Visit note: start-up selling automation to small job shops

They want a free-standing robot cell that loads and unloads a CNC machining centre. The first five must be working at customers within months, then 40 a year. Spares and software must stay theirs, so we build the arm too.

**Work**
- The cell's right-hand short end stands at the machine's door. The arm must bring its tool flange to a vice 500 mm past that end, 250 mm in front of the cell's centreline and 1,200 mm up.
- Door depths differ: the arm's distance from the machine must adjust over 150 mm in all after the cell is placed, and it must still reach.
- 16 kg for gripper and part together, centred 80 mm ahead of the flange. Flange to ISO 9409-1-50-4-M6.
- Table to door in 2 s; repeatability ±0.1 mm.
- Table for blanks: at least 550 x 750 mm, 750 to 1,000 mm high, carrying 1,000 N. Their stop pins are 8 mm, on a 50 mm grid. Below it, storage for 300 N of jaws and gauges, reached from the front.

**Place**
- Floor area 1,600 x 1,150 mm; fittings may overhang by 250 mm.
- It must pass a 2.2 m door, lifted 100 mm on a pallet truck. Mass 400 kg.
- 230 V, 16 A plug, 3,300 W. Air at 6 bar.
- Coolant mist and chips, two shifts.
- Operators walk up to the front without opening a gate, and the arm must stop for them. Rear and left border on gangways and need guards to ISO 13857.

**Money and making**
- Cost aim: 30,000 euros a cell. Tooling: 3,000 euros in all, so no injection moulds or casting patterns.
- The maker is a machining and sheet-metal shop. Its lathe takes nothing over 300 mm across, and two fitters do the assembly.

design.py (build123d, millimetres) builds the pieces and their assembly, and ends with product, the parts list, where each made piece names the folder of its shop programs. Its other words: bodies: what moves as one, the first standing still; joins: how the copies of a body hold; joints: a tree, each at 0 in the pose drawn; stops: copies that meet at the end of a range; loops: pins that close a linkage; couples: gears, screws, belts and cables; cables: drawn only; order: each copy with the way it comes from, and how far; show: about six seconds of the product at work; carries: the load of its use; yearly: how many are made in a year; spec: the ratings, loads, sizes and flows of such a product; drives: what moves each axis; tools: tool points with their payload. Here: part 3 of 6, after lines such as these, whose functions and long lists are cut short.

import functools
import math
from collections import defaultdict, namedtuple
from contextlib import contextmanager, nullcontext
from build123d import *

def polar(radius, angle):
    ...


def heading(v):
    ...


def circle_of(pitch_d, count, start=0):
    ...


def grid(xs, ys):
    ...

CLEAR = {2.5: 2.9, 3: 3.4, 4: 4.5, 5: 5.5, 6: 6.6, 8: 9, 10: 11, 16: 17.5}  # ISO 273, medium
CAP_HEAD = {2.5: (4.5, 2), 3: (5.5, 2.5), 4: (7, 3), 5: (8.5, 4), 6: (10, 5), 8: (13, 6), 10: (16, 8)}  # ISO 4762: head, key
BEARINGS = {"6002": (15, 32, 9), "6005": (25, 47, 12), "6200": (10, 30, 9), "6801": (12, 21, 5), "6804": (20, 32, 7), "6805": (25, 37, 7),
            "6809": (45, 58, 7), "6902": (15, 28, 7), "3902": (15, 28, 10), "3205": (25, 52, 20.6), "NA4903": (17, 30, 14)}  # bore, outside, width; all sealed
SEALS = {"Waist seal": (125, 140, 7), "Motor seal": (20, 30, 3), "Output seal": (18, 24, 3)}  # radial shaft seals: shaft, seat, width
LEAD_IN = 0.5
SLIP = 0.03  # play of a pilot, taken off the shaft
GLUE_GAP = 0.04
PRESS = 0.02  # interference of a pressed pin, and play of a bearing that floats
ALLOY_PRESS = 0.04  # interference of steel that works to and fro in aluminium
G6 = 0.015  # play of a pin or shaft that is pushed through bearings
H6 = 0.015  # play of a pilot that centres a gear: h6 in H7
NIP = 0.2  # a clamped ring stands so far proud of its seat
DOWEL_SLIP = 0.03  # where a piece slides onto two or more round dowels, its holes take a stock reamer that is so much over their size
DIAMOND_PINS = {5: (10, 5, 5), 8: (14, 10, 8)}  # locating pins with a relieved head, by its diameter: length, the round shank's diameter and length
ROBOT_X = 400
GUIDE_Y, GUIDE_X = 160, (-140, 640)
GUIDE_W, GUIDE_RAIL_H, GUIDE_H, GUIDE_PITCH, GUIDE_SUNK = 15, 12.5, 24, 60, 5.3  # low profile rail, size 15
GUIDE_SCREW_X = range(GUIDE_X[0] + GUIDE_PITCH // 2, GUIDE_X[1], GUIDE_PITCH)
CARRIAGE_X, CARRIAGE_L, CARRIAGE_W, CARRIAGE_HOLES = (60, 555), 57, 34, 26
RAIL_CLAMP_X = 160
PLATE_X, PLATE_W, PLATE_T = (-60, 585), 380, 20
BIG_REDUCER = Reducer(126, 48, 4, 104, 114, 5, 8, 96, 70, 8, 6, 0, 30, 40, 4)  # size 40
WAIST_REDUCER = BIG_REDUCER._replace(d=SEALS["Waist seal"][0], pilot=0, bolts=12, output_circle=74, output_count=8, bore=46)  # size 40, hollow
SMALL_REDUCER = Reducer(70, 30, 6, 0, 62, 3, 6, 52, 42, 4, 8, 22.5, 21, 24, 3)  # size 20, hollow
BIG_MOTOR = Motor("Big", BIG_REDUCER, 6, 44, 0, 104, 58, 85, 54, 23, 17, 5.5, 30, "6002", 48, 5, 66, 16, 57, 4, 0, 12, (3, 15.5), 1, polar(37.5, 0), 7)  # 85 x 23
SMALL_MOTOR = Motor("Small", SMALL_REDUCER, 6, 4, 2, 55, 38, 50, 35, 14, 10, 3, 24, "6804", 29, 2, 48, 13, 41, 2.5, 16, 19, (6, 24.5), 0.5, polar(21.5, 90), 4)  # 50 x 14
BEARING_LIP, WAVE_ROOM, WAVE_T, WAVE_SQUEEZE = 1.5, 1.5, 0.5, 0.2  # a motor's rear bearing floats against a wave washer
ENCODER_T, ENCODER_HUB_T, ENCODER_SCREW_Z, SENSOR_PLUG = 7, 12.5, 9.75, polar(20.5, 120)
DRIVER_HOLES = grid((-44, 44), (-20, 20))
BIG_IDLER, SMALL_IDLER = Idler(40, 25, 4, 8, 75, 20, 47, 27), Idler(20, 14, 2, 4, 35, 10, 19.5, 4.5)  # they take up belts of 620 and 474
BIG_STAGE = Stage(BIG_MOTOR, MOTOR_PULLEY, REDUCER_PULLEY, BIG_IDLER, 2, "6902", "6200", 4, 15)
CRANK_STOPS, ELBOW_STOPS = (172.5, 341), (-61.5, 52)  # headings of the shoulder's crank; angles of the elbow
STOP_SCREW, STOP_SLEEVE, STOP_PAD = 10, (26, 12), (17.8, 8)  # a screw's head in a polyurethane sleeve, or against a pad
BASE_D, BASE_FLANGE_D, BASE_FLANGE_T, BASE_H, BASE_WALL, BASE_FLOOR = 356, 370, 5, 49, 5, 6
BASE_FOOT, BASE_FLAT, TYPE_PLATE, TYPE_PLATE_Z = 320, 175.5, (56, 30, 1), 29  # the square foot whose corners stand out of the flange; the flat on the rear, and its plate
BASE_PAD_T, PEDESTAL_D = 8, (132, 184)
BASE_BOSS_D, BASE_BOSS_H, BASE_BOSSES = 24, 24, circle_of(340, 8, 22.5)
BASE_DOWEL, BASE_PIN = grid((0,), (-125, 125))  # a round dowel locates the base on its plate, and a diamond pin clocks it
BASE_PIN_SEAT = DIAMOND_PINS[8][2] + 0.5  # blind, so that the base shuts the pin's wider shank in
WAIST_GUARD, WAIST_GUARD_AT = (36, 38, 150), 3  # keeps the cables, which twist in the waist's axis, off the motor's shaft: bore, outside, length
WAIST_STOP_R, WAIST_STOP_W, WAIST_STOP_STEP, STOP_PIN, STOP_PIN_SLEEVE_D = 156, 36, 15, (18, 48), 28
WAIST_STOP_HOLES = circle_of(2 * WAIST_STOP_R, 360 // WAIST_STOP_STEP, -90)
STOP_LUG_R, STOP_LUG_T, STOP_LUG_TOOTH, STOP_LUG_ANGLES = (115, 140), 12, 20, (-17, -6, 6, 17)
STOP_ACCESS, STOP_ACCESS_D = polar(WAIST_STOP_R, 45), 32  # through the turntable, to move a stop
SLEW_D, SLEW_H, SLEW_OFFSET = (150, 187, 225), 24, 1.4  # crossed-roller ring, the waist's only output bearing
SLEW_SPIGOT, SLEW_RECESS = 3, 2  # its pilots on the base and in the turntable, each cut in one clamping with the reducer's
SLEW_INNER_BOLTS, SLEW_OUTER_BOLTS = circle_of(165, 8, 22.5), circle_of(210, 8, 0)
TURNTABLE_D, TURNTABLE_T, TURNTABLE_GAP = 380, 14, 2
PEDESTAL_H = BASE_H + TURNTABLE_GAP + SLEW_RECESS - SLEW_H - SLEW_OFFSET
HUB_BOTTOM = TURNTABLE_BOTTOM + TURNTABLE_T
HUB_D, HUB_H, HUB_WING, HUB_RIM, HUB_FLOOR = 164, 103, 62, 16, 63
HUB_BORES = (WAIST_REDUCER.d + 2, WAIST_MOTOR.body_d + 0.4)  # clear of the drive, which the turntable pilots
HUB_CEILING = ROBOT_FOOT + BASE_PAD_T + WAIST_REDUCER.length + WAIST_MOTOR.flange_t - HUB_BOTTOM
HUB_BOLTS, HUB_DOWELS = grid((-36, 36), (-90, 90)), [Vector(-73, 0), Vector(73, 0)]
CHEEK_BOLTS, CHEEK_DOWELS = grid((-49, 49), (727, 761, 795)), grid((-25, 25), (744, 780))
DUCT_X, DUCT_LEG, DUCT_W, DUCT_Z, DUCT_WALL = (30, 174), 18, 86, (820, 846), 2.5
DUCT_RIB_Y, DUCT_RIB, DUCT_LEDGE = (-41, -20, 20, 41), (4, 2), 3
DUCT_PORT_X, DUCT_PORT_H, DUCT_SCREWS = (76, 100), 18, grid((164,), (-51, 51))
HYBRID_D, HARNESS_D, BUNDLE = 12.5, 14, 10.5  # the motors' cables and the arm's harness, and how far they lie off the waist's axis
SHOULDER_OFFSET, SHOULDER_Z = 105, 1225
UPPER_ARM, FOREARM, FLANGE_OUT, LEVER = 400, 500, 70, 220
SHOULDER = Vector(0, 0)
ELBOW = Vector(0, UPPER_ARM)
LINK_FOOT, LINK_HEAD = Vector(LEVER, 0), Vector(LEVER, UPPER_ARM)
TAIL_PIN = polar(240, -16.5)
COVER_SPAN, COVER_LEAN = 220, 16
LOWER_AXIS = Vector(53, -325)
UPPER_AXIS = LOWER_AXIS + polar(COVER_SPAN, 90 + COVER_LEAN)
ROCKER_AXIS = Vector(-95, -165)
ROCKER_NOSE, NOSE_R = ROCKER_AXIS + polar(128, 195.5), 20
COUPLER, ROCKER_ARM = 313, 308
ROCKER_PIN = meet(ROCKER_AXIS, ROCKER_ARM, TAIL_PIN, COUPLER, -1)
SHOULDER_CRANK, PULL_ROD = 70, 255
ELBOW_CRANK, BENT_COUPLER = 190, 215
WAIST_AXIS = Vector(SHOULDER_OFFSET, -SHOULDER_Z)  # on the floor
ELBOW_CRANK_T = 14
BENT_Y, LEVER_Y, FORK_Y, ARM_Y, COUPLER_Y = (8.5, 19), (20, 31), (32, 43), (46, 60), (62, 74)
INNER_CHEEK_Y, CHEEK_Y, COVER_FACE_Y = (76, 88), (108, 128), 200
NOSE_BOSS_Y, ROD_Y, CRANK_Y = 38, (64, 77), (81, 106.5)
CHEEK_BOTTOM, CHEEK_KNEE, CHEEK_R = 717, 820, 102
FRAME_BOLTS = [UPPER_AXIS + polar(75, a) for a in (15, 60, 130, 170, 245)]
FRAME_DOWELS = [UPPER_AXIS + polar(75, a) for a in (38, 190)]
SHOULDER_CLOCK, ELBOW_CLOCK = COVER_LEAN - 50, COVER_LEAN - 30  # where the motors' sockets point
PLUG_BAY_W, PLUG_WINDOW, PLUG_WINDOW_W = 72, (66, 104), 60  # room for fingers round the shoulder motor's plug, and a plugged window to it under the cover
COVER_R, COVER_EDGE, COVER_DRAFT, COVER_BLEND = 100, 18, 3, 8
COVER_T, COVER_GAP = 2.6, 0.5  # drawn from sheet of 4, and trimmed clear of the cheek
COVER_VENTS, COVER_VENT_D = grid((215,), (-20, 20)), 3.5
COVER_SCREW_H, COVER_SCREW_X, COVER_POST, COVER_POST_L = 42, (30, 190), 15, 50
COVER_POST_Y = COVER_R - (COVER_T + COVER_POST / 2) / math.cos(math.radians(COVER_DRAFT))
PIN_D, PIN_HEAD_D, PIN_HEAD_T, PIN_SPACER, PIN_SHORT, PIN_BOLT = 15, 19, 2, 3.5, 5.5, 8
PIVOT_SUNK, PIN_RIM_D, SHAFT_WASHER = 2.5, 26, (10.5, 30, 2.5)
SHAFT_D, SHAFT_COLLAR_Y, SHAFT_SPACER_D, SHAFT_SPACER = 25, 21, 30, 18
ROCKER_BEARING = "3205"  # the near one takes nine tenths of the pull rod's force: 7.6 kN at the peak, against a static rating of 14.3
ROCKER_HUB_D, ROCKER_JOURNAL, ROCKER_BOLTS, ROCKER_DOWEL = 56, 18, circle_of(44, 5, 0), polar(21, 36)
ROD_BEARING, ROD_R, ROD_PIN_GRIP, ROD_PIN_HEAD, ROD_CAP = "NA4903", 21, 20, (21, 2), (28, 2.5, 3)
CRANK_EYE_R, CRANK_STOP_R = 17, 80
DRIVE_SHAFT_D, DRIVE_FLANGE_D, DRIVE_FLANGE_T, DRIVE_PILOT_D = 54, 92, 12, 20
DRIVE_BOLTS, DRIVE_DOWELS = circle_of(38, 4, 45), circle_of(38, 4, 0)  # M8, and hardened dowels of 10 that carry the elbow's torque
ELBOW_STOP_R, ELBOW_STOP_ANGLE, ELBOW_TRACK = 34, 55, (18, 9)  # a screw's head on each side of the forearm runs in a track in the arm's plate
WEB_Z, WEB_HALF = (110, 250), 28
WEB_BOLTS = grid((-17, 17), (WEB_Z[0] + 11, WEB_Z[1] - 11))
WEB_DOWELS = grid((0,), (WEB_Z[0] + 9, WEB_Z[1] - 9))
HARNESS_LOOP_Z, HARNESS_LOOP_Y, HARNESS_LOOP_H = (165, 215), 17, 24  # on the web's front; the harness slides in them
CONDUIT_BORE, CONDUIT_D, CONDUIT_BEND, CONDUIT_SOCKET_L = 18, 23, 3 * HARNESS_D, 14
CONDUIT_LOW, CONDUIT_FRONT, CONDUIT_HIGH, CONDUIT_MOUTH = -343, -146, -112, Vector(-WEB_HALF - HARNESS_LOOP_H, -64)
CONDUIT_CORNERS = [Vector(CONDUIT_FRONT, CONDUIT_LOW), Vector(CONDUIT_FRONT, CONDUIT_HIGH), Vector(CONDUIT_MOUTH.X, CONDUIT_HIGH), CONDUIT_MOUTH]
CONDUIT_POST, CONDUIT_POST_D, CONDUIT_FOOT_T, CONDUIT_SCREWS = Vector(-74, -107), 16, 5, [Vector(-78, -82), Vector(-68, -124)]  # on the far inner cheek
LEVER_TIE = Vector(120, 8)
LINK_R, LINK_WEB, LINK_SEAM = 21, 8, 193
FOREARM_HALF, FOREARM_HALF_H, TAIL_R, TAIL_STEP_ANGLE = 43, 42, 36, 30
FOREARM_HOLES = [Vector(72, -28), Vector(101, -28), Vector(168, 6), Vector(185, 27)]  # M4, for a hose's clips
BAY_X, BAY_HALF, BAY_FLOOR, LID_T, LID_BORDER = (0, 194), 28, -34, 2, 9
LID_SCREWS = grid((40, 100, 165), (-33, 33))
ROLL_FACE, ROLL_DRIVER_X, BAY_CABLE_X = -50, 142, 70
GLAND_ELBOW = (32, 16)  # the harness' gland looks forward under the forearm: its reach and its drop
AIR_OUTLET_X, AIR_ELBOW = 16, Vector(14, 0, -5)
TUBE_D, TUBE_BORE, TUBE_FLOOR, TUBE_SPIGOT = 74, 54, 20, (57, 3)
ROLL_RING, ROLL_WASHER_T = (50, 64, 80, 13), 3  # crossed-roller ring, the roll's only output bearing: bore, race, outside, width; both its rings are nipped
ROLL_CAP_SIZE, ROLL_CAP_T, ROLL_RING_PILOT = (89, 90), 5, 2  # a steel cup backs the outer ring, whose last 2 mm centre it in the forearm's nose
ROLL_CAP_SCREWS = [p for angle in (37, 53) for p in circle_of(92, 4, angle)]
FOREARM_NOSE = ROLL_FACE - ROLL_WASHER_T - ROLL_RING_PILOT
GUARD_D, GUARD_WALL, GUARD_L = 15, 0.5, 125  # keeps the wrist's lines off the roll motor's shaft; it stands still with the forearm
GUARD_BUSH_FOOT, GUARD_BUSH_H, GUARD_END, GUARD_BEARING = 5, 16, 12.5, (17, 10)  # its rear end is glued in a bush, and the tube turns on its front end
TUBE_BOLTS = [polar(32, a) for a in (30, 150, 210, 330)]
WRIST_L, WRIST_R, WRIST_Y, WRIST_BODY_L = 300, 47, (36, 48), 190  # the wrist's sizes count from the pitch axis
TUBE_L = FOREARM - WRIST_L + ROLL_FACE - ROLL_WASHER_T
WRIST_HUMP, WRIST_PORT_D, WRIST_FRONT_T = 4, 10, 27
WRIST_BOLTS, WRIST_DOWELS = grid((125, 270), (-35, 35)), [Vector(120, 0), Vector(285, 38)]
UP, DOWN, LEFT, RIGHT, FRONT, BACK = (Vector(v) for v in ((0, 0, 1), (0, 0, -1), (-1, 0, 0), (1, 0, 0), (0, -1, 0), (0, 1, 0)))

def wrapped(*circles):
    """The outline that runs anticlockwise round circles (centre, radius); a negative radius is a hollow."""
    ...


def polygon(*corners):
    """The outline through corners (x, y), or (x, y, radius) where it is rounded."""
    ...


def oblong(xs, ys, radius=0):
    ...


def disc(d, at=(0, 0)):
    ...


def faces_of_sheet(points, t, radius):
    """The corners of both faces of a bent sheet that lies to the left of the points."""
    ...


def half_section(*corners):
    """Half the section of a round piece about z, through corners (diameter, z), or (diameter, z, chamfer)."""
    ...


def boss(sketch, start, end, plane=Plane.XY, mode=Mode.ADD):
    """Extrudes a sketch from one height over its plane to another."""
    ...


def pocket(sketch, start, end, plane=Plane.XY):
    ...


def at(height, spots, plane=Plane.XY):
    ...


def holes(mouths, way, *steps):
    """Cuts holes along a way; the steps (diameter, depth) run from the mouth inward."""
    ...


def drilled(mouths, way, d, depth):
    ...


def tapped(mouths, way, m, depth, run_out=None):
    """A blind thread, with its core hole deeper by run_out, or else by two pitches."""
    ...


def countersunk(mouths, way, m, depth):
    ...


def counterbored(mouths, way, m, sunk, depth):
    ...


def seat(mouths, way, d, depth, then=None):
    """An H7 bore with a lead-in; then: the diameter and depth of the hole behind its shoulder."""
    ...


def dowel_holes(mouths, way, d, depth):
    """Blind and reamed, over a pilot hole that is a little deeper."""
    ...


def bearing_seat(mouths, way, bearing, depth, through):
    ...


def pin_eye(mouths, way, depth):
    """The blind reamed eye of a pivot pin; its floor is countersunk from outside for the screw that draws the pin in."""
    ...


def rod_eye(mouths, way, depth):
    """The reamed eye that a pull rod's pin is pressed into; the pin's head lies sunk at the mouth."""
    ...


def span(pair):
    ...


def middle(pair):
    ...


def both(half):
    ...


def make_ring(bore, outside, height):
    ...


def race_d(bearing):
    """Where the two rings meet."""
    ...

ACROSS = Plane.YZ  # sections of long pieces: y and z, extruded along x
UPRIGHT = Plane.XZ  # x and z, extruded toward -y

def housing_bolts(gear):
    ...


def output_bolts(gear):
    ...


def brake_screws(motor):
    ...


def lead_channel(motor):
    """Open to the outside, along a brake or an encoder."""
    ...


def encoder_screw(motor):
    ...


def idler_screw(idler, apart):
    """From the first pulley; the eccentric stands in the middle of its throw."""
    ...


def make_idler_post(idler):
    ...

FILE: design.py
def make_big_idler_post():
    return make_idler_post(BIG_IDLER)


def make_small_idler_post():
    return make_idler_post(SMALL_IDLER)


# ================================================================ slide, base and waist
def carriage_screws():
    square = both(CARRIAGE_HOLES / 2)
    return [Vector(x - ROBOT_X, y) + p for x in CARRIAGE_X for y in both(GUIDE_Y) for p in grid(square, square)]


def rail_clamp_screws():
    return grid((RAIL_CLAMP_X - ROBOT_X,), [y - GUIDE_Y for y in both(CARRIAGE_HOLES / 2)])


def rail_section(play=0):
    half, waist = GUIDE_W / 2 + play, GUIDE_W / 2 - 2 + play
    flank = [(half, -play), (half, 5), (waist, 6.5), (waist, 8), (half, 9.5), (half, GUIDE_RAIL_H + play)]
    return polygon(*flank, *[(-y, z) for y, z in flank[::-1]])


def make_guide_rail():
    with BuildPart() as rail:
        boss(rail_section(), *GUIDE_X, ACROSS)
        holes(at(GUIDE_RAIL_H, grid(GUIDE_SCREW_X, (0,))), DOWN, (7.5, 0), (7.5, GUIDE_SUNK), (CLEAR[4], GUIDE_SUNK), (CLEAR[4], GUIDE_RAIL_H))
    return rail.part


def make_carriage(length=CARRIAGE_L, screws=both(CARRIAGE_HOLES / 2)):
    with BuildPart() as carriage:
        boss(oblong(both(CARRIAGE_W / 2), (4, GUIDE_H), 1), *both(length / 2), ACROSS)
        pocket(rail_section(0.05), *both(length / 2), ACROSS)
        drilled(at(GUIDE_H, grid(screws, both(CARRIAGE_HOLES / 2))), DOWN, 4, 8)
    return carriage.part


def make_rail_clamp():
    with BuildPart() as clamp:
        add(make_carriage(70, (0,)))
        boss(oblong(both(35), (4, GUIDE_H - 1)), CARRIAGE_W / 2 - 1, 27, UPRIGHT)
        with BuildSketch(UPRIGHT.offset(27)):
            with Locations((0, 13)):
                RegularPolygon(6.5, 6, major_radius=False)  # its clamping screw
        extrude(amount=5)
    return clamp.part

def make_robot_plate():
    with BuildPart() as plate:
        boss(oblong([x - ROBOT_X for x in PLATE_X], both(PLATE_W / 2), 6), -PLATE_T, 0)
        drilled([(0, 0, 0)], DOWN, 90, PLATE_T)
        counterbored(carriage_screws() + rail_clamp_screws(), DOWN, 4, 5, PLATE_T)
        counterbored(at(-PLATE_T, BASE_BOSSES), UP, 8, 9, PLATE_T)
        seat([BASE_DOWEL], DOWN, 8, PLATE_T)
        dowel_holes([BASE_PIN], DOWN, DIAMOND_PINS[8][1], BASE_PIN_SEAT)
    return plate.part


def make_base():
    gear, (bore, guard, _) = WAIST_REDUCER, WAIST_GUARD
    with BuildPart() as base:
        with BuildSketch() as foot:
            Circle(BASE_FLANGE_D / 2)
            RectangleRounded(BASE_FOOT, BASE_FOOT, 12)
            fillet([v for v in foot.vertices() if abs(2 * Vector(v).length - BASE_FLANGE_D) < 1e-3 and abs(v.Y) > 1], 11)
        extrude(amount=BASE_FLANGE_T)
        boss(disc(BASE_D), 0, BASE_FLOOR)
        with BuildSketch() as wall:
            Circle(BASE_D / 2)
            Circle(BASE_D / 2 - BASE_WALL, mode=Mode.SUBTRACT)
            with Locations(*BASE_BOSSES):
                Circle(BASE_BOSS_D / 2)
            crossings = [v for v in wall.vertices() if any(abs((Vector(v) - p).length - BASE_BOSS_D / 2) < 1e-3 for p in BASE_BOSSES)
                         and min(abs(2 * Vector(v).length - d) for d in (BASE_D, BASE_D - 2 * BASE_WALL)) < 1e-3]
            fillet(crossings, 11)
        extrude(amount=BASE_H)
        pocket(disc(BASE_D - 2 * BASE_WALL), BASE_BOSS_H, BASE_H)  # room for the stop's lug to swing
        boss(disc(BASE_D - BASE_WALL) - disc(2 * WAIST_STOP_R - WAIST_STOP_W), 0, BASE_BOSS_H)
        pocket(oblong((BASE_FLAT, BASE_D), both(TYPE_PLATE[0])), BASE_FLANGE_T, BASE_H)
        boss(disc(PEDESTAL_D[1]) - disc(PEDESTAL_D[0]), 0, PEDESTAL_H)
        boss(disc(SLEW_D[0] - H6) - disc(PEDESTAL_D[0]), PEDESTAL_H, PEDESTAL_H + SLEW_SPIGOT)
        seat([(0, 0, PEDESTAL_H + SLEW_SPIGOT)], DOWN, *SEALS["Waist seal"][1:])
        boss(disc(gear.output_d), 0, BASE_PAD_T)
        boss(disc(gear.bore - H6), 0, BASE_PAD_T + 4)
        seat([(0, 0, BASE_PAD_T + 4)], DOWN, guard + GLUE_GAP, BASE_PAD_T + 4 - WAIST_GUARD_AT, (bore, BASE_PAD_T + 4))
        holes([(0, 0, 0)], UP, (bore + 4, 0), (bore, 2))
        drilled(output_bolts(gear), UP, CLEAR[8], BASE_PAD_T)
        seat(at(BASE_BOSS_H, WAIST_STOP_HOLES), DOWN, STOP_PIN[0], BASE_BOSS_H)
        counterbored(SLEW_INNER_BOLTS, UP, 6, 7, PEDESTAL_H)
        tapped(BASE_BOSSES, UP, 8, 18)
        seat([BASE_DOWEL, BASE_PIN], UP, 8, BASE_FLOOR)
        drilled([p for p in carriage_screws() if max(abs(p.X), abs(p.Y)) < BASE_FOOT / 2], UP, CLEAR[8], BASE_FLANGE_T)  # to the carriages' screws
    return base.part


def make_type_plate():
    length, height, t = TYPE_PLATE
    with BuildPart() as plate:
        boss(oblong(both(length / 2), both(height / 2), 2), 0, t)
    return plate.part


def make_waist_guard():
    return make_ring(*WAIST_GUARD)


def make_stop_pin():
    """Its thread is for drawing it out."""
    d, length = STOP_PIN
    with BuildPart() as pin:
        revolve(half_section((0, 0), (d + PRESS, 0, 1), (d + PRESS, length, 1), (0, length)), Axis.Z)
        tapped([(0, 0, length)], DOWN, 6, 10)
    return pin.part


def stop_lug_screws(turn=0):
    return [polar(middle(STOP_LUG_R), turn + angle) for angle in STOP_LUG_ANGLES]


def make_stop_lug():
    """It hangs under the turntable, from z = 0, round the waist's axis."""
    first, *_, last = stop_lug_screws()
    with BuildPart() as lug:
        with BuildSketch() as plan:
            SlotArc(Edge.make_three_point_arc(first, polar(middle(STOP_LUG_R), 0), last), span(STOP_LUG_R))
            add(oblong((middle(STOP_LUG_R), WAIST_STOP_R + STOP_LUG_TOOTH / 2), both(STOP_LUG_TOOTH / 2), 3))
            fillet([v for v in plan.vertices() if abs(abs(v.Y) - STOP_LUG_TOOTH / 2) < 1e-3 and v.X < WAIST_STOP_R], 11)
        extrude(amount=STOP_LUG_T)
        countersunk(at(STOP_LUG_T, stop_lug_screws()), DOWN, 8, STOP_LUG_T)
    return lug.part


def make_slew_inner():
    with BuildPart() as ring:
        revolve(half_section((SLEW_D[0], 0, 1), (SLEW_D[1], 0), (SLEW_D[1], 7), (SLEW_D[1] + 12, 13), (SLEW_D[1], 19), (SLEW_D[1], SLEW_H), (SLEW_D[0], SLEW_H)), Axis.Z)
        drilled(SLEW_INNER_BOLTS, UP, 6, 14)
    return ring.part


def make_slew_outer():
    bore, top = SLEW_D[1] + 0.2, SLEW_OFFSET + SLEW_H
    with BuildPart() as ring:
        revolve(half_section((bore, SLEW_OFFSET), (SLEW_D[2] - H6, SLEW_OFFSET), (SLEW_D[2] - H6, top, LEAD_IN), (bore, top), (bore, 19), (bore + 12, 13), (bore, 7)), Axis.Z)
        drilled(SLEW_OUTER_BOLTS, UP, CLEAR[6], top)
    return ring.part


def make_turntable():
    with BuildPart() as table:
        boss(disc(TURNTABLE_D), 0, TURNTABLE_T)
        drilled([(0, 0, 0)], UP, SLEW_D[2], SLEW_RECESS)
        seat([(0, 0, SLEW_RECESS)], UP, WAIST_REDUCER.d, TURNTABLE_T)
        countersunk(at(SLEW_RECESS, HUB_BOLTS), UP, 8, TURNTABLE_T)
        drilled(SLEW_OUTER_BOLTS, UP, 6, TURNTABLE_T)
        drilled(stop_lug_screws(90), UP, 8, TURNTABLE_T)
        drilled([STOP_ACCESS], UP, STOP_ACCESS_D, TURNTABLE_T)
        drilled(DUCT_SCREWS, UP, 4, TURNTABLE_T)
        seat(at(SLEW_RECESS, HUB_DOWELS), UP, 8 + DOWEL_SLIP, TURNTABLE_T)
    return table.part


def make_hub():
    wing = CHEEK_Y[0]
    with BuildPart() as hub:
        with BuildSketch() as plan:
            Circle(HUB_D / 2)
            Rectangle(2 * HUB_WING, 2 * wing)
            fillet([v for v in plan.vertices() if abs(abs(v.X) - HUB_WING) < 1e-3 and abs(v.Y) < wing - 1], 12)
        extrude(amount=HUB_H)
        pocket(oblong((-HUB_D, HUB_WING - 6), both(wing - HUB_RIM), 12), HUB_FLOOR, HUB_H)
        drilled([(0, 0, 0)], UP, HUB_BORES[0], HUB_CEILING)
        seat([(0, 0, HUB_CEILING)], UP, HUB_BORES[1], HUB_FLOOR - HUB_CEILING)
        tapped(at(HUB_CEILING, housing_bolts(WAIST_REDUCER)), UP, 5, 15)
        tapped(HUB_BOLTS, UP, 8, 16)
        dowel_holes(HUB_DOWELS, UP, 8, 10)
        for way in (FRONT, BACK):
            mouths = lambda spots: [way * -wing + Vector(p.X, 0, p.Y - HUB_BOTTOM) for p in spots]
            tapped(mouths(p for p in CHEEK_BOLTS if p.Y < HUB_BOTTOM + HUB_FLOOR), way, 8, 17)
            drilled(mouths(p for p in CHEEK_BOLTS if p.Y > HUB_BOTTOM + HUB_FLOOR), way, 8, HUB_RIM + 12)
            dowel_holes(mouths(CHEEK_DOWELS), way, 10, 10)
    return hub.part


def make_cable_duct():
    (front, back), (low, high), (rib_w, rib_h) = DUCT_X, [z - HUB_BOTTOM for z in DUCT_Z], DUCT_RIB
    inside, wall, level = back - DUCT_LEG, DUCT_WALL, SHOULDER_Z + CONDUIT_LOW - HUB_BOTTOM
    horn, socket_x = Plane((BUNDLE, 0, level - CONDUIT_BEND)), BUNDLE - CONDUIT_BEND  # it turns the harness forward, into the conduit
    bend = Axis(horn.origin + LEFT * CONDUIT_BEND, FRONT)
    with BuildPart() as duct:
        boss(polygon((inside, 0), (back, 0), (back, low), (back - 14, high, 6), (front, high), (front, low), (inside - 16, low), (inside, low - 16)),
             *both(DUCT_W / 2), UPRIGHT)
        boss(oblong((HUB_WING, HUB_WING + 14), both(25)), HUB_H, low)
        boss(oblong((inside, back - 2), both(DUCT_W / 2 + 15), 5), 0, 4)
        for y in DUCT_RIB_Y:
            boss(oblong((back, back + rib_h), (y - rib_w / 2, y + rib_w / 2)), 0, low - DUCT_LEDGE)
        boss(oblong((back, back + DUCT_LEDGE), both(DUCT_W / 2)), low - DUCT_LEDGE, low)
        boss(wrapped(((BUNDLE, 0), CONDUIT_D / 2 + 2), ((front + 12, 0), 20)), high - wall, high + wall)
        revolve(horn * disc(CONDUIT_D), bend, 90)
        boss(disc(CONDUIT_D + 5, (0, level)), socket_x - CONDUIT_SOCKET_L, socket_x + 2, ACROSS)
        pocket(polygon((inside + wall, 0), (back - wall, 0), (back - wall, low - 1), (back - 15.5, high - wall, 4), (front, high - wall), (front, low + wall),
                       (inside - 15, low + wall), (inside + wall, low - 15)), *both(DUCT_W / 2 - wall), UPRIGHT)
        pocket(wrapped(*[((x, middle((low, high))), DUCT_PORT_H / 2) for x in DUCT_PORT_X]), *both(DUCT_W / 2), UPRIGHT)
        revolve(horn * disc(CONDUIT_BORE), bend, 90, mode=Mode.SUBTRACT)
        seat([(socket_x - CONDUIT_SOCKET_L, 0, level)], RIGHT, CONDUIT_D + 0.5, CONDUIT_SOCKET_L)
        drilled(DUCT_SCREWS, UP, CLEAR[4], 4)
    return duct.part


# ================================================================ turret
# Plates are drawn in side view as the near one, with z outward from the inner face; the far one is its mirror image.
SHOULDER_SOCKET = Plane(UPPER_AXIS).rotated((0, 0, SHOULDER_CLOCK))  # x points out of the socket


def from_waist(x, z):
    return WAIST_AXIS + Vector(x, z)


def crank_stops():
    """Where the shoulder's crank meets a buffer with its flank."""
    flank = math.degrees(math.acos((DRIVE_FLANGE_D / 2 - CRANK_EYE_R) / SHOULDER_CRANK))
    lead = flank - math.degrees(math.acos((DRIVE_FLANGE_D + STOP_SLEEVE[0]) / 2 / CRANK_STOP_R))
    return [LOWER_AXIS + polar(CRANK_STOP_R, angle + way * lead) for angle, way in zip(CRANK_STOPS, (-1, 1))]


def cover_posts():
    return [LOWER_AXIS + polar(x, 90 + COVER_LEAN) + polar(y, 180 + COVER_LEAN) for x in COVER_SCREW_X for y in both(COVER_POST_Y)]


def plug_window(more=0):
    return oblong((PLUG_WINDOW[0] - more, PLUG_WINDOW[1] + more), both(PLUG_WINDOW_W / 2 + more), 11 + more)


def make_window_plug():
    """It keeps chips and fingers out of the belt's room; it is pushed in toward -z."""
    with BuildPart() as plug:
        boss(plug_window(1.5), 0, 1.5)
        boss(plug_window(0.3), -6, 0)
        pocket(plug_window(-2), -6, 0)
    return plug.part


def make_cheek(far=False):
    t, (motor, reducer) = span(CHEEK_Y), (LOWER_AXIS, UPPER_AXIS) if far else (UPPER_AXIS, LOWER_AXIS)
    with BuildPart() as cheek:
        boss(wrapped((from_waist(-84, CHEEK_BOTTOM + 3), 3), (from_waist(77, CHEEK_BOTTOM + 3), 3), (from_waist(68, CHEEK_KNEE), 12), (UPPER_AXIS, CHEEK_R),
                     ((42, 3), -22), ((-6, 16), 20), (UPPER_AXIS, CHEEK_R), (LOWER_AXIS, CHEEK_R), (from_waist(-107, 785), -20)), 0, t)
        seat(at(t, [UPPER_AXIS, LOWER_AXIS]), DOWN, BIG_REDUCER.pilot, t)
        drilled([motor + p for p in circle_of(BIG_REDUCER.bolt_circle, BIG_MOTOR.bolts, ELBOW_CLOCK if far else SHOULDER_CLOCK)], UP, 5, t)
        drilled([reducer + p for p in circle_of(BIG_REDUCER.bolt_circle, BIG_REDUCER.bolts, COVER_LEAN)], UP, 5, t)
        countersunk(at(t, [WAIST_AXIS + p for p in CHEEK_BOLTS]), DOWN, 8, t)
        seat(at(t, [WAIST_AXIS + p for p in CHEEK_DOWELS] + FRAME_DOWELS), DOWN, 10 + DOWEL_SLIP, t)
        drilled(FRAME_BOLTS, UP, CLEAR[8], t)
        countersunk(cover_posts(), UP, 5, t)
        x, y, _ = idler_screw(BIG_IDLER, COVER_SPAN)
        drilled([motor + polar(x, heading(reducer - motor)) + polar(y, COVER_LEAN)], UP, BIG_IDLER.screw, t)
        if far:
            mirror(about=Plane.XZ, mode=Mode.REPLACE)
        else:
            drilled(crank_stops(), UP, STOP_SCREW, t)
            pocket(plug_window(), 0, t, SHOULDER_SOCKET)
    return cheek.part


def make_near_cheek():
    return make_cheek()


def make_far_cheek():
    return make_cheek(far=True)


def make_inner_cheek(far=False):
    t, full = span(INNER_CHEEK_Y), CHEEK_Y[0] - INNER_CHEEK_Y[0]
    front = [(SHOULDER, 32), (UPPER_AXIS, 88), (ROCKER_AXIS, 37)]
    with BuildPart() as cheek:
        boss(wrapped(*front, ((20, -235), 20), ((168, -250), 20), ((98, -48), 22)), 0, t)
        boss(wrapped(*front, (UPPER_AXIS, 88), ((42, -12), 16)), t, full)
        drilled([UPPER_AXIS], UP, BIG_REDUCER.pilot + 2, full)
        seat([SHOULDER], UP, SHAFT_D, t, (34, full))
        bearing_seat([ROCKER_AXIS], UP, ROCKER_BEARING, ARM_Y[1] + SHAFT_SPACER + BEARINGS[ROCKER_BEARING][2] - INNER_CHEEK_Y[0], full)
        tapped(at(full, FRAME_BOLTS), DOWN, 8, 18)
        dowel_holes(at(full, FRAME_DOWELS), DOWN, 10, 10)
        if far:
            tapped(CONDUIT_SCREWS, UP, 5, 13)
            mirror(about=Plane.XZ, mode=Mode.REPLACE)
        else:
            pocket(oblong((0, PLUG_WINDOW[1]), both(PLUG_BAY_W / 2)), t, full, SHOULDER_SOCKET)
    return cheek.part


def make_near_inner_cheek():
    return make_inner_cheek()


def make_far_inner_cheek():
    return make_inner_cheek(far=True)


def cover_form(inside):
    """The solid oval that the drive cover's outer or inner face bounds."""
    height, lean = COVER_FACE_Y - CHEEK_Y[1], math.tan(math.radians(COVER_DRAFT))
    shoulder = COVER_R - (height - COVER_EDGE) * lean
    wall = [(COVER_R + 10 * lean, -10), (shoulder, height - COVER_EDGE), (shoulder - COVER_EDGE, height), (0, height)]
    corners = faces_of_sheet(wall, COVER_T, COVER_BLEND)[inside]
    profile = Plane.YZ * polygon((0, corners[0][1]), *corners)
    with BuildPart() as form:
        extrude(profile, COVER_SPAN, dir=RIGHT)
        revolve(profile, Axis.Z, 90)
        revolve(Pos(COVER_SPAN, 0) * profile, Axis((COVER_SPAN, 0, 0), DOWN), 90)
        mirror(about=Plane.XZ)
    return form.part


def cover_screw_places():
    out = COVER_POST_Y + (COVER_POST / 2 + COVER_T) * math.cos(math.radians(COVER_DRAFT)) - COVER_SCREW_H * math.sin(math.radians(COVER_DRAFT))
    height = COVER_SCREW_H * math.cos(math.radians(COVER_DRAFT)) + (COVER_POST / 2 + COVER_T) * math.sin(math.radians(COVER_DRAFT))
    return [Plane((x, way * out, height), z_dir=(0, way, math.tan(math.radians(COVER_DRAFT)))) for x in COVER_SCREW_X for way in (-1, 1)]


def make_drive_cover():
    with BuildPart() as cover:
        add(cover_form(inside=False))
        add(cover_form(inside=True), mode=Mode.SUBTRACT)
        split(bisect_by=Plane.XY.offset(COVER_GAP))
        for place in cover_screw_places():
            drilled([place.origin + place.z_dir], -place.z_dir, 5, COVER_T + 2)
        drilled(at(COVER_FACE_Y - CHEEK_Y[1], COVER_VENTS), DOWN, COVER_VENT_D, COVER_T + 1)
    return cover.part


POST_FOOT = Plane.XY.rotated((0, COVER_DRAFT, 0))


def make_cover_post():
    """It leans inward with the cover's wall, which lies toward +x."""
    with BuildPart() as post:
        boss(oblong(both(COVER_POST / 2), both(COVER_POST / 2)), -5, COVER_POST_L)
        split(bisect_by=POST_FOOT)
        tapped([(0, 0, 0)], POST_FOOT.z_dir, 5, 13)
        drilled([(COVER_POST / 2, 0, COVER_SCREW_H)], LEFT, 4, COVER_POST)
    return post.part


# ================================================================ linkage
def make_pivot_pin():
    length = BEARINGS["3902"][2] + PIN_SPACER + span(COUPLER_Y) - PIN_SHORT
    with BuildPart() as pin:
        revolve(half_section((PIN_BOLT, -PIN_HEAD_T), (PIN_RIM_D, -PIN_HEAD_T, LEAD_IN), (PIN_RIM_D, -0.4), (PIN_HEAD_D, -0.4), (PIN_HEAD_D, 0), (PIN_D, 0),
                             (PIN_D, length, LEAD_IN), (PIN_BOLT, length)), Axis.Z)
    return pin.part


def make_elbow_pin():
    """z = 0 is the inner face of the upper arm's plate."""
    inner, outer = 0.5 - PIN_SPACER - BEARINGS["3902"][2], span(ARM_Y) - PIN_SHORT
    with BuildPart() as pin:
        revolve(half_section((PIN_BOLT, inner), (PIN_D, inner, LEAD_IN), (PIN_D, -PIN_SPACER), (PIN_HEAD_D, -PIN_SPACER), (PIN_HEAD_D, 0), (PIN_D, 0),
                             (PIN_D, outer, LEAD_IN), (PIN_BOLT, outer)), Axis.Z)
    return pin.part


def make_crank_pin():
    half = BENT_Y[1] - PIN_SHORT
    with BuildPart() as pin:
        revolve(half_section((PIN_BOLT, -half), (PIN_D, -half, LEAD_IN), (PIN_D, half, LEAD_IN), (PIN_BOLT, half)), Axis.Z)
    return pin.part


def make_link_pin():
    """z = 0 is the arm's middle plane."""
    head, tip = PIN_HEAD_T + 0.5 - FORK_Y[1], FORK_Y[1] - PIN_SHORT
    with BuildPart() as pin:
        revolve(half_section((0, head - PIN_HEAD_T), (PIN_HEAD_D, head - PIN_HEAD_T, LEAD_IN), (PIN_HEAD_D, head), (PIN_D - G6, head),
                             (PIN_D - G6, tip, LEAD_IN), (0, tip)), Axis.Z)
        tapped([(0, 0, tip)], DOWN, PIN_BOLT, 18)
    return pin.part


def make_rod_pin():
    """z = 0 lies under its head."""
    d, (head_d, head_t) = BEARINGS[ROD_BEARING][0], ROD_PIN_HEAD
    grip, tip = ROD_PIN_GRIP, ROD_PIN_GRIP + PIN_SPACER + BEARINGS[ROD_BEARING][2] - ROD_CAP[2] - 0.5
    with BuildPart() as pin:
        revolve(half_section((0, -head_t), (head_d, -head_t, LEAD_IN), (head_d, 0), (d + ALLOY_PRESS, 0), (d + ALLOY_PRESS, grip), (d - G6, grip + 0.5),
                             (d - G6, tip, LEAD_IN), (0, tip)), Axis.Z)
        tapped([(0, 0, tip)], DOWN, 6, 13)
    return pin.part


def make_rod_cap():
    """Clamps the needle bearing's inner ring, on z = 0, and guides its outer one."""
    (d, t, spigot), bore = ROD_CAP, BEARINGS[ROD_BEARING][0]
    with BuildPart() as cap:
        revolve(half_section((0, -spigot), (bore - SLIP, -spigot, 0.3), (bore - SLIP, 0), (d, 0, 0.3), (d, t, 0.3), (0, t)), Axis.Z)
        countersunk([(0, 0, t)], DOWN, 6, t + spigot)
    return cap.part


def make_rod_spacer():
    return make_spacer(BEARINGS[ROD_BEARING][0], ROD_CAP[0], PIN_SPACER)


def make_spacer(bore, outside, length):
    with BuildPart() as spacer:
        revolve(half_section((bore + 0.1, 0), (outside, 0, 0.3), (outside, length, 0.3), (bore + 0.1, length)), Axis.Z)
    return spacer.part


def make_pin_spacer():
    """Its rim shields the bearing beside it."""
    bore, rim = PIN_D + 0.1, PIN_RIM_D - 3
    with BuildPart() as spacer:
        revolve(half_section((bore, 0), (PIN_HEAD_D, 0), (PIN_HEAD_D, 0.4), (rim, 0.4), (rim, PIN_SPACER - 0.4), (PIN_HEAD_D, PIN_SPACER - 0.4),
                             (PIN_HEAD_D, PIN_SPACER), (bore, PIN_SPACER)), Axis.Z)
    return spacer.part


def make_head_sleeve():
    return make_spacer(PIN_D, PIN_HEAD_D, 2 * (LEVER_Y[0] + BEARING_LIP))


def make_foot_sleeve():
    return make_spacer(PIN_D, PIN_HEAD_D, 2 * (FORK_Y[0] - 2 * (PIN_SPACER + BEARINGS["6902"][2])))


def make_shaft_spacer():
    return make_spacer(SHAFT_D, SHAFT_SPACER_D, SHAFT_SPACER)


def make_shoulder_shaft():
    end, d, collar = INNER_CHEEK_Y[1] - 0.5, SHAFT_D - G6, SHAFT_SPACER_D - 1.5
    with BuildPart() as shaft:
        revolve(half_section((0, -end), (d, -end, 1), (d, -SHAFT_COLLAR_Y), (collar, -SHAFT_COLLAR_Y), (collar, SHAFT_COLLAR_Y),
                             (d, SHAFT_COLLAR_Y), (d, end, 1), (0, end)), Axis.Z)
        for way in (UP, DOWN):
            tapped([way * -end], way, 10, 22)
    return shaft.part


def make_rocker_shaft():
    hub, end = ARM_Y[0], ARM_Y[1] + SHAFT_SPACER + ROCKER_JOURNAL
    with BuildPart() as shaft:
        revolve(half_section((0, -end), (SHAFT_D, -end, 1), (SHAFT_D, -hub), (ROCKER_HUB_D, -hub, 1), (ROCKER_HUB_D, hub, 1), (SHAFT_D, hub), (SHAFT_D, end, 1), (0, end)), Axis.Z)
        for way in (UP, DOWN):
            tapped(at(-way.Z * hub, ROCKER_BOLTS), way, 6, 13)
            dowel_holes(at(-way.Z * hub, [ROCKER_DOWEL]), way, 8, 8)
    return shaft.part


def make_rocker(far=False):
    """About its own axis. The near one has the nose that the pull rod draws."""
    t, pin, nose = span(ARM_Y), ROCKER_PIN - ROCKER_AXIS, ROCKER_NOSE - ROCKER_AXIS
    along = lambda x, y: polar(x, heading(pin)) + polar(y, heading(pin) + 90)
    front = [] if far else [(nose, NOSE_R), ((-52, -82), -52)]
    with BuildPart() as rocker:
        boss(wrapped(((0, 0), 36), *front, (along(110, -10), 52), (pin, 28), (along(112, 72), -82)), 0, t)
        seat([(0, 0, 0)], UP, SHAFT_D, t)
        drilled(ROCKER_BOLTS, UP, CLEAR[6], t)
        seat([ROCKER_DOWEL], UP, 8, t)
        bearing_seat([pin], UP, "3902", t - BEARING_LIP, t)
        if far:
            mirror(about=Plane.XZ, mode=Mode.REPLACE)
        else:
            boss(disc(2 * NOSE_R, nose), NOSE_BOSS_Y - ARM_Y[0], 0)
            rod_eye(at(NOSE_BOSS_Y - ARM_Y[0], [nose]), UP, ARM_Y[1] - NOSE_BOSS_Y)
    return rocker.part


def make_near_rocker():
    return make_rocker()


def make_far_rocker():
    return make_rocker(far=True)


def make_coupler():
    t = span(COUPLER_Y)
    with BuildPart() as coupler:
        boss(wrapped(((0, 0), 24), ((COUPLER, 0), 24)), 0, t)
        pin_eye([(0, 0, t), (COUPLER, 0, t)], DOWN, t)
    return coupler.part


def make_pull_rod():
    t, eyes = span(ROD_Y), [(0, 0), (PULL_ROD, 0)]
    with BuildPart() as rod:
        boss(wrapped(*[(eye, ROD_R) for eye in eyes]), 0, t)
        seat(at(t, eyes), DOWN, BEARINGS[ROD_BEARING][1] - ALLOY_PRESS, t)
    return rod.part


def bearing_relief(stage, face):
    """The spigot that shuts a tail bearing in touches only its outer ring."""
    drilled([(0, 0, face + stage.spigot_l)], DOWN, race_d(stage.tail_bearing) // 2 * 2 + 4, 1)


def make_shoulder_crank():
    t, hub = span(CRANK_Y), CHEEK_Y[1] - BIG_REDUCER.nose - CRANK_Y[0]
    with BuildPart() as crank:
        boss(wrapped(((0, 0), DRIVE_FLANGE_D / 2), ((SHOULDER_CRANK, 0), CRANK_EYE_R)), 0, t)
        boss(disc(DRIVE_FLANGE_D), t, hub)
        boss(disc(BIG_REDUCER.bore - SLIP), hub, hub + BIG_STAGE.spigot_l)
        bearing_relief(BIG_STAGE, hub)
        counterbored(output_bolts(BIG_REDUCER), UP, 8, hub - 22, hub)
        rod_eye([(SHOULDER_CRANK, 0, t)], DOWN, t)
    return crank.part


def make_drive_shaft():
    """z = 0 is the face of the elbow's crank."""
    face = CHEEK_Y[1] - BIG_REDUCER.nose - ELBOW_CRANK_T / 2
    flange, end = face - DRIVE_FLANGE_T, face + BIG_STAGE.spigot_l
    with BuildPart() as shaft:
        revolve(half_section((0, -10), (DRIVE_PILOT_D - SLIP, -10, LEAD_IN), (DRIVE_PILOT_D - SLIP, 0), (DRIVE_SHAFT_D, 0, LEAD_IN), (DRIVE_SHAFT_D, flange, 1),
                             (DRIVE_FLANGE_D, flange, LEAD_IN), (DRIVE_FLANGE_D, face, LEAD_IN), (BIG_REDUCER.bore - SLIP, face),
                             (BIG_REDUCER.bore - SLIP, end, LEAD_IN), (0, end)), Axis.Z)
        bearing_relief(BIG_STAGE, face)
        drilled(at(flange, output_bolts(BIG_REDUCER)), UP, CLEAR[8], DRIVE_FLANGE_T)
        tapped(DRIVE_BOLTS, UP, 8, 18)
        dowel_holes(DRIVE_DOWELS, UP, 10, 15)
    return shaft.part


def make_elbow_crank():
    t = ELBOW_CRANK_T
    with BuildPart() as crank:
        boss(wrapped(((0, 0), 34), ((ELBOW_CRANK, 0), 20)), 0, t)
        seat([(0, 0, t)], DOWN, DRIVE_PILOT_D, t)
        drilled(DRIVE_BOLTS, UP, CLEAR[8], t)
        seat(at(t, DRIVE_DOWELS), DOWN, 10 + DOWEL_SLIP, t - 2, (5.5, t))  # their floors shut the dowels in
        bearing_seat([(ELBOW_CRANK, 0, t)], DOWN, "3902", (t + BEARINGS["3902"][2]) / 2, t)
    return crank.part


def make_bent_coupler(far=False):
    t = span(BENT_Y)
    with BuildPart() as coupler:
        boss(wrapped(((0, 0), 19), ((100, -12), 27), ((BENT_COUPLER, 0), 19), ((102, 78), -80)), 0, t)
        pin_eye([(0, 0, t)], DOWN, t)
        bearing_seat([(BENT_COUPLER, 0, t)], DOWN, "6902", BENT_Y[1] - FORK_Y[0] + 2 * (PIN_SPACER + BEARINGS["6902"][2]), t)
        if far:
            mirror(about=Plane.XZ, mode=Mode.REPLACE)
    return coupler.part


def make_near_bent_coupler():
    return make_bent_coupler()


def make_far_bent_coupler():
    return make_bent_coupler(far=True)


def make_lever(far=False):
    t = span(LEVER_Y)
    with BuildPart() as lever:
        boss(wrapped((SHOULDER, 28), ((95, -70), -58), (LINK_FOOT, 26), ((112, 88), -58), ((38, 26), 32)), 0, t)
        bearing_seat(at(t, [SHOULDER]), DOWN, "6805", LEVER_Y[1] - SHAFT_COLLAR_Y, t)
        bearing_seat(at(t, [LINK_FOOT]), DOWN, "6902", t - BEARING_LIP, t)
        countersunk(at(t, [LEVER_TIE]), DOWN, 6, t)
        if far:
            mirror(about=Plane.XZ, mode=Mode.REPLACE)
    return lever.part


def make_near_lever():
    return make_lever()


def make_far_lever():
    return make_lever(far=True)


def make_lever_tie():
    with BuildPart() as tie:
        revolve(half_section((0, -LEVER_Y[0]), (20, -LEVER_Y[0], LEAD_IN), (20, LEVER_Y[0], LEAD_IN), (0, LEVER_Y[0])), Axis.Z)
        for way in (UP, DOWN):
            tapped([way * -LEVER_Y[0]], way, 6, 13)
    return tie.part

def make_rear_link():
    """A channel that opens to the front; the foot's pin is the origin."""
    inner, outer = FORK_Y
    with BuildPart() as link:
        boss(wrapped(((0, 0), LINK_R), ((0, UPPER_ARM), LINK_R)), -outer, outer)
        pocket(oblong((-30, UPPER_ARM + 30), both(inner)), -LINK_R, LINK_R - LINK_WEB, ACROSS)
        for end, way, square, round_end in ((0, 1, 48, 75), (UPPER_ARM, -1, 80, 135)):
            pocket(oblong(sorted((end - way * 40, end + way * square)), both(inner), 7), -LINK_R, LINK_R, ACROSS)
            pocket(wrapped(((end, 0), 23), ((end + way * (round_end - 23), 0), 23)), -LINK_R, LINK_R, ACROSS)
        for z in ((outer - 1, outer), (-outer, 1 - outer)):
            pocket(oblong(both(LINK_R), (LINK_SEAM - 2.5, LINK_SEAM + 2.5)), *z)
        pins, sunk = grid((0,), (0, UPPER_ARM)), PIN_HEAD_T + 0.5
        drilled(at(-outer, pins), UP, PIN_HEAD_D + 1, sunk)
        pin_eye(at(outer, pins), DOWN, 2 * outer - sunk)
    return link.part


# ================================================================ upper arm and forearm
def stop_pad_angles():
    """The ends of the track in which the elbow's stop runs."""
    lead = 2 * math.degrees(math.asin((CAP_HEAD[STOP_SCREW][0] + STOP_PAD[0]) / 4 / ELBOW_STOP_R))
    return [ELBOW_STOP_ANGLE + end + way * lead for end, way in zip(ELBOW_STOPS, (-1, 1))]


def make_stop_pad():
    with BuildPart() as pad:
        boss(disc(STOP_PAD[0]), 0, STOP_PAD[1])
    return pad.part


def make_arm_plate(far=False):
    t, (start, end), (track_w, track_depth) = span(ARM_Y), stop_pad_angles(), ELBOW_TRACK
    with BuildPart() as plate:
        boss(wrapped((SHOULDER, 58), (TAIL_PIN, 27), ((122, 58), -60), ((0, 80), 62), (ELBOW, 50), ((0, 80), 62)), 0, t)
        pocket(wrapped(((0, 290), 30), ((0, 335), 30)), 0, 9)
        pocket(wrapped(((85, -27), 22), ((185, -56), 15)), 0, 9)
        with BuildSketch():
            SlotArc(Edge.make_three_point_arc(*[ELBOW + polar(ELBOW_STOP_R, angle) for angle in (start, middle((start, end)), end)]), track_w)
        extrude(amount=track_depth, dir=UP, mode=Mode.SUBTRACT)
        bearing_seat([SHOULDER], UP, "6005", BEARINGS["6005"][2], t)
        bearing_seat([TAIL_PIN], UP, "3902", t - BEARING_LIP, t)
        pin_eye(at(t, [ELBOW]), DOWN, t)
        countersunk(at(t, WEB_BOLTS), DOWN, 6, t)
        dowel_holes(WEB_DOWELS, UP, 8, 8)
        if far:
            mirror(about=Plane.XZ, mode=Mode.REPLACE)
    return plate.part


def make_near_arm_plate():
    return make_arm_plate()


def make_far_arm_plate():
    return make_arm_plate(far=True)


def make_arm_web():
    half = ARM_Y[0]
    with BuildPart() as web:
        boss(oblong(both(WEB_HALF), WEB_Z, 10), -half, half)
        pocket(oblong(both(WEB_HALF - 6), (WEB_Z[0] + 22, WEB_Z[1] - 22), 11), -half, half)
        for way in (UP, DOWN):
            tapped(at(-way.Z * half, WEB_BOLTS), way, 6, 14)
            dowel_holes(at(-way.Z * half, WEB_DOWELS), way, 8 + DOWEL_SLIP, 8)
        drilled([(-WEB_HALF, z, -HARNESS_LOOP_Y) for z in HARNESS_LOOP_Z], RIGHT, 5, WEB_HALF)
    return web.part


def make_harness_loop():
    """Its foot lies on z = 0, with the screw at the origin; the harness runs along y."""
    eye = (HARNESS_LOOP_Y, HARNESS_LOOP_H)
    with BuildPart() as loop:
        boss(oblong((-6, HARNESS_LOOP_Y + 5), (0, 2)), *both(6), UPRIGHT)
        boss(oblong((HARNESS_LOOP_Y - 5, HARNESS_LOOP_Y + 5), (2, HARNESS_LOOP_H)), *both(6), UPRIGHT)
        boss(disc(HARNESS_D + 8, eye), *both(6), UPRIGHT)
        holes(at(6, [eye], UPRIGHT), BACK, (HARNESS_D + 5, 0), (HARNESS_D + 2, 3), (HARNESS_D + 2, 9), (HARNESS_D + 5, 12))
        drilled([(0, 0, 0)], UP, CLEAR[5], 2)
    return loop.part


def make_harness_conduit():
    """In side view, with its post toward the far cheek; its lower end plugs into the duct's horn."""
    start, cheek = Vector(SHOULDER_OFFSET + BUNDLE - CONDUIT_BEND - 0.5, CONDUIT_LOW), -INNER_CHEEK_Y[0]
    end, mouth = Plane(start, z_dir=LEFT), Plane(CONDUIT_MOUTH, z_dir=FRONT)
    with BuildPart() as conduit:
        with BuildLine() as way:
            FilletPolyline(start, *CONDUIT_CORNERS, radius=CONDUIT_BEND)
        sweep(end * disc(CONDUIT_D), way.wire())
        boss(disc(CONDUIT_D + 5), 0, 5, mouth)
        boss(disc(CONDUIT_POST_D, CONDUIT_POST), cheek, 0)
        boss(wrapped((CONDUIT_SCREWS[0], 7), (CONDUIT_POST, 11), (CONDUIT_SCREWS[1], 7), (CONDUIT_POST, 11)), cheek, cheek + CONDUIT_FOOT_T)
        sweep(end * disc(CONDUIT_BORE), way.wire(), mode=Mode.SUBTRACT)
        holes([CONDUIT_MOUTH], FRONT, (CONDUIT_D + 2, 0), (CONDUIT_BORE + 2.5, 1.5), (CONDUIT_BORE, 5))  # bell mouth
        drilled(at(cheek, CONDUIT_SCREWS), UP, CLEAR[5], CONDUIT_FOOT_T)
    return conduit.part


def make_harness_gland():
    """An elbow, its shoulder on z = 0 and its mouth toward -x."""
    (reach, drop), bore = GLAND_ELBOW, HARNESS_D + 1
    with BuildPart() as gland:
        revolve(half_section((0, -14), (20, -14, 0.8), (20, 0), (27, 0), (27, 3), (24, 3), (24, drop + 12, 4), (0, drop + 12)), Axis.Z)
        boss(disc(20, (0, drop)), -reach, 0, ACROSS)
        boss(disc(26, (0, drop)), -reach, 14 - reach, ACROSS)
        drilled([(0, 0, -14)], UP, bore, 14 + drop + bore / 2)
        drilled([(-reach, 0, drop)], RIGHT, bore - 0.8, reach)
    return gland.part


TOP_VIEW = Plane(origin=(0, 0, 0), x_dir=(1, 0, 0), z_dir=(0, 1, 0))  # on pieces drawn in side view
END_VIEW = Plane(origin=(0, 0, 0), x_dir=(0, 0, -1), z_dir=(1, 0, 0))


def lid_outline(play):
    return oblong((BAY_X[0] - 4 + play, BAY_X[1] + 4 - play), both(BAY_HALF + LID_BORDER - play), 11 - play)


def make_forearm_housing():
    top, tail, gear = FOREARM_HALF_H, Vector(LEVER, 0), SMALL_REDUCER
    step = tail + polar(LINK_R + 3, 90 + TAIL_STEP_ANGLE) + polar(5, TAIL_STEP_ANGLE)
    step_foot = step.X - (step.Y + top) / math.tan(math.radians(TAIL_STEP_ANGLE))
    ring_floor, shoulder = FOREARM_NOSE + ROLL_RING_PILOT, ROLL_FACE + gear.length + SMALL_MOTOR.flange_t
    with BuildPart() as housing:
        boss(polygon((FOREARM_NOSE, -top, 1), (step_foot, -top), (step.X, step.Y), (step.X, top), (FOREARM_NOSE, top, 1)), *both(FOREARM_HALF))
        boss(wrapped(((0, 3 - top), 3), ((190, 20 - top), 20), (tail, TAIL_R), ((step.X, top - 3), 3), ((0, top - 3), 3)), *both(LEVER_Y[1]))
        pocket(oblong(BAY_X, both(BAY_HALF), 11), BAY_FLOOR, top, TOP_VIEW)
        pocket(lid_outline(0), top - LID_T, top, TOP_VIEW)
        seat([(FOREARM_NOSE, 0, 0)], RIGHT, ROLL_RING[2], ROLL_RING_PILOT)
        seat([(ring_floor, 0, 0)], RIGHT, gear.d + 0.2, shoulder - ring_floor, (SMALL_MOTOR.body_d, BAY_X[0] + 12 - ring_floor))
        tapped(at(FOREARM_NOSE, ROLL_CAP_SCREWS, END_VIEW), RIGHT, 5, 12)
        tapped(at(shoulder, circle_of(gear.bolt_circle, 6, 30), END_VIEW), RIGHT, 3, 8)
        tapped(at(top - LID_T, LID_SCREWS, TOP_VIEW), FRONT, 3, 8)
        drilled(at(BAY_FLOOR, [Vector(ROLL_DRIVER_X, 0) + p for p in DRIVER_HOLES], TOP_VIEW), FRONT, 3, BAY_FLOOR + top)
        drilled(at(BAY_FLOOR, [(BAY_CABLE_X, 0)], TOP_VIEW), FRONT, 20.5, BAY_FLOOR + top)
        for way in (UP, DOWN):
            bearing_seat([way * -FOREARM_HALF], way, "3902", 10.5, 11.5)
            bearing_seat([tail - way * LEVER_Y[1]], way, "6902", span(LEVER_Y) - BEARING_LIP, LEVER_Y[1])
            drilled(at(-way.Z * FOREARM_HALF, [polar(ELBOW_STOP_R, ELBOW_STOP_ANGLE)]), way, STOP_SCREW, FOREARM_HALF - BAY_HALF)
            tapped(at(-way.Z * FOREARM_HALF, FOREARM_HOLES), way, 4, 8)
    return housing.part


def make_forearm_lid():
    with BuildPart() as lid:
        boss(lid_outline(0.3), 0, LID_T)
        drilled(LID_SCREWS, UP, CLEAR[3], LID_T)
        drilled([(AIR_OUTLET_X, 0, 0)], UP, 8.2, LID_T)
    return lid.part


def make_air_outlet():
    """A bulkhead elbow; z = 0 is the lid's underside."""
    with BuildPart() as fitting:
        boss(oblong((-5.5, AIR_ELBOW.X), both(5.5), 2), 2 * AIR_ELBOW.Z, 0)
        revolve(half_section((0, 0), (8, 0), (8, 7), (7, 7), (7, 19, 0.8), (0, 19)), Axis.Z)
        drilled([(0, 0, AIR_ELBOW.Z)], UP, 4, 19 - AIR_ELBOW.Z)
        drilled([AIR_ELBOW], LEFT, 4.1, AIR_ELBOW.X + 2.5)
    return fitting.part


def make_roll_ring(outer):
    bore, race, outside, width = ROLL_RING
    race, back = (race + 0.1, outside) if outer else (race - 0.1, bore)
    with BuildPart() as ring:
        revolve(half_section((back, 0, 0.3), (race, 0), (race, 2), (race + 4, width / 2), (race, width - 2), (race, width), (back, width, 0.3)), Axis.Z)
    return ring.part


def make_roll_cap():
    """The cup that holds the outer ring and nips it against the forearm's nose; z = 0 is the ring's rear face."""
    (_, race, outside, width), rim = ROLL_RING, ROLL_RING_PILOT + NIP
    with BuildPart() as cap:
        boss(oblong(*[both(size / 2) for size in ROLL_CAP_SIZE], 6), rim, width + ROLL_CAP_T)
        seat([(0, 0, rim)], UP, outside, width - rim, (race + 4, width + ROLL_CAP_T))
        drilled(at(rim, ROLL_CAP_SCREWS), UP, CLEAR[5], width + ROLL_CAP_T)
    return cap.part


def make_cable_guard():
    return make_ring(GUARD_D - 2 * GUARD_WALL, GUARD_D, GUARD_L)


def make_guard_bush():
    """It stands on the roll motor's encoder, bears the cable guard's end, and leads the lines out over a flare."""
    motor, bore, hub = SMALL_MOTOR, GUARD_D - 2 * GUARD_WALL, 2 * encoder_screw(SMALL_MOTOR).X + 2
    roof, end = ENCODER_HUB_T - ENCODER_T + 1, GUARD_END
    with BuildPart() as bush:
        revolve(half_section((hub, 0), (motor.brake_d, 0), (motor.brake_d, GUARD_BUSH_FOOT), (hub + 4, GUARD_BUSH_FOOT), (hub + 4, GUARD_BUSH_H, 1),
                             (bore + 7, GUARD_BUSH_H), (bore, end + 1), (bore, end), (GUARD_D + 0.3, end), (GUARD_D + 0.3, roof, 1), (hub, roof)), Axis.Z)
        drilled(brake_screws(motor), UP, CLEAR[motor.brake_bolt], GUARD_BUSH_FOOT)
        pocket(lead_channel(motor), 0, GUARD_BUSH_FOOT)
        pocket(wrapped((SENSOR_PLUG, 3), (SENSOR_PLUG * 1.5, 3)), 0, GUARD_BUSH_FOOT)
    return bush.part


def make_roll_washer():
    """Lies between the reducer's output and the tube, and nips the inner ring against the tube's shoulder."""
    with BuildPart() as washer:
        boss(disc(ROLL_RING[1] - 4) - disc(SMALL_REDUCER.bore + 0.3), 0, ROLL_WASHER_T)
        drilled(output_bolts(SMALL_REDUCER), UP, CLEAR[4], ROLL_WASHER_T)
    return washer.part


TUBE_PILOT_L = ROLL_WASHER_T + 3


def make_forearm_tube():
    (spigot_d, spigot_l), (bore, race, _, width) = TUBE_SPIGOT, ROLL_RING
    pilot, hole, neck, (bush_d, bush_l) = SMALL_REDUCER.bore - H6, GUARD_D + 1, width + ROLL_CAP_T + 1, GUARD_BEARING
    with BuildPart() as tube:
        revolve(half_section((hole, bush_l - TUBE_PILOT_L), (bush_d, bush_l - TUBE_PILOT_L), (bush_d, -TUBE_PILOT_L, LEAD_IN),
                             (pilot, -TUBE_PILOT_L, LEAD_IN), (pilot, NIP), (bore - G6, NIP, LEAD_IN), (bore - G6, width), (race - 4, width),
                             (race - 4, neck), (TUBE_D, neck, 1), (TUBE_D, TUBE_L, LEAD_IN), (spigot_d - SLIP, TUBE_L), (spigot_d - SLIP, TUBE_L + spigot_l, LEAD_IN),
                             (TUBE_BORE, TUBE_L + spigot_l), (TUBE_BORE, TUBE_FLOOR), (hole, TUBE_FLOOR)), Axis.Z)
        drilled(output_bolts(SMALL_REDUCER), UP, CLEAR[4], TUBE_FLOOR)
        tapped(at(TUBE_L, TUBE_BOLTS), DOWN, 5, 13)
    return tube.part


# ================================================================ wrist, in side view about the pitch axis
def make_wrist_body():
    front, half, r = WRIST_L - WRIST_BODY_L, WRIST_Y[0], WRIST_R
    front_wall, back_wall = front + WRIST_FRONT_T, WRIST_L - 12
    with BuildPart() as body:
        boss(polygon((front, 8 - r, 3), (front + 22, -r, 20), (WRIST_L, -r, 1), (WRIST_L, r, 1),
                     (front + 55, r, 20), (front + 35, r + WRIST_HUMP, 20), (front + 15, r + WRIST_HUMP, 10), (front, r - 8, 3)), -half, half)
        pocket(polygon((front_wall, 7 - r, 11), (258, 7 - r, 7), (258, -28, 3), (back_wall, -28, 7), (back_wall, 28, 7), (258, 28, 3), (258, r - 7, 7), (front_wall, r - 7, 11)),
               -half, half)
        seat([(WRIST_L, 0, 0)], LEFT, TUBE_SPIGOT[0], TUBE_SPIGOT[1] + 0.5, (20, 12))
        drilled(at(WRIST_L, TUBE_BOLTS, END_VIEW), LEFT, CLEAR[5], 12)
        seat(at(front, TUBE_BOLTS, END_VIEW), RIGHT, WRIST_PORT_D, WRIST_FRONT_T + 5)  # for the driver; then the gripper's ports close them
        for way in (UP, DOWN):
            tapped(at(-way.Z * half, WRIST_BOLTS), way, 5, 11)
            dowel_holes(at(-way.Z * half, WRIST_DOWELS), way, 6, 7)
    return body.part


def make_wrist_port(bore, head_h):
    """A cartridge that is pressed into the wrist's front wall, toward -z, and seals there."""
    d = WRIST_PORT_D + PRESS
    with BuildPart() as port:
        revolve(half_section((bore, -20), (d, -20, 1), (d, 0), (d + 2.5, 0), (d + 2.5, 2), (8, 2), (8, head_h, 0.5), (bore, head_h)), Axis.Z)
    return port.part
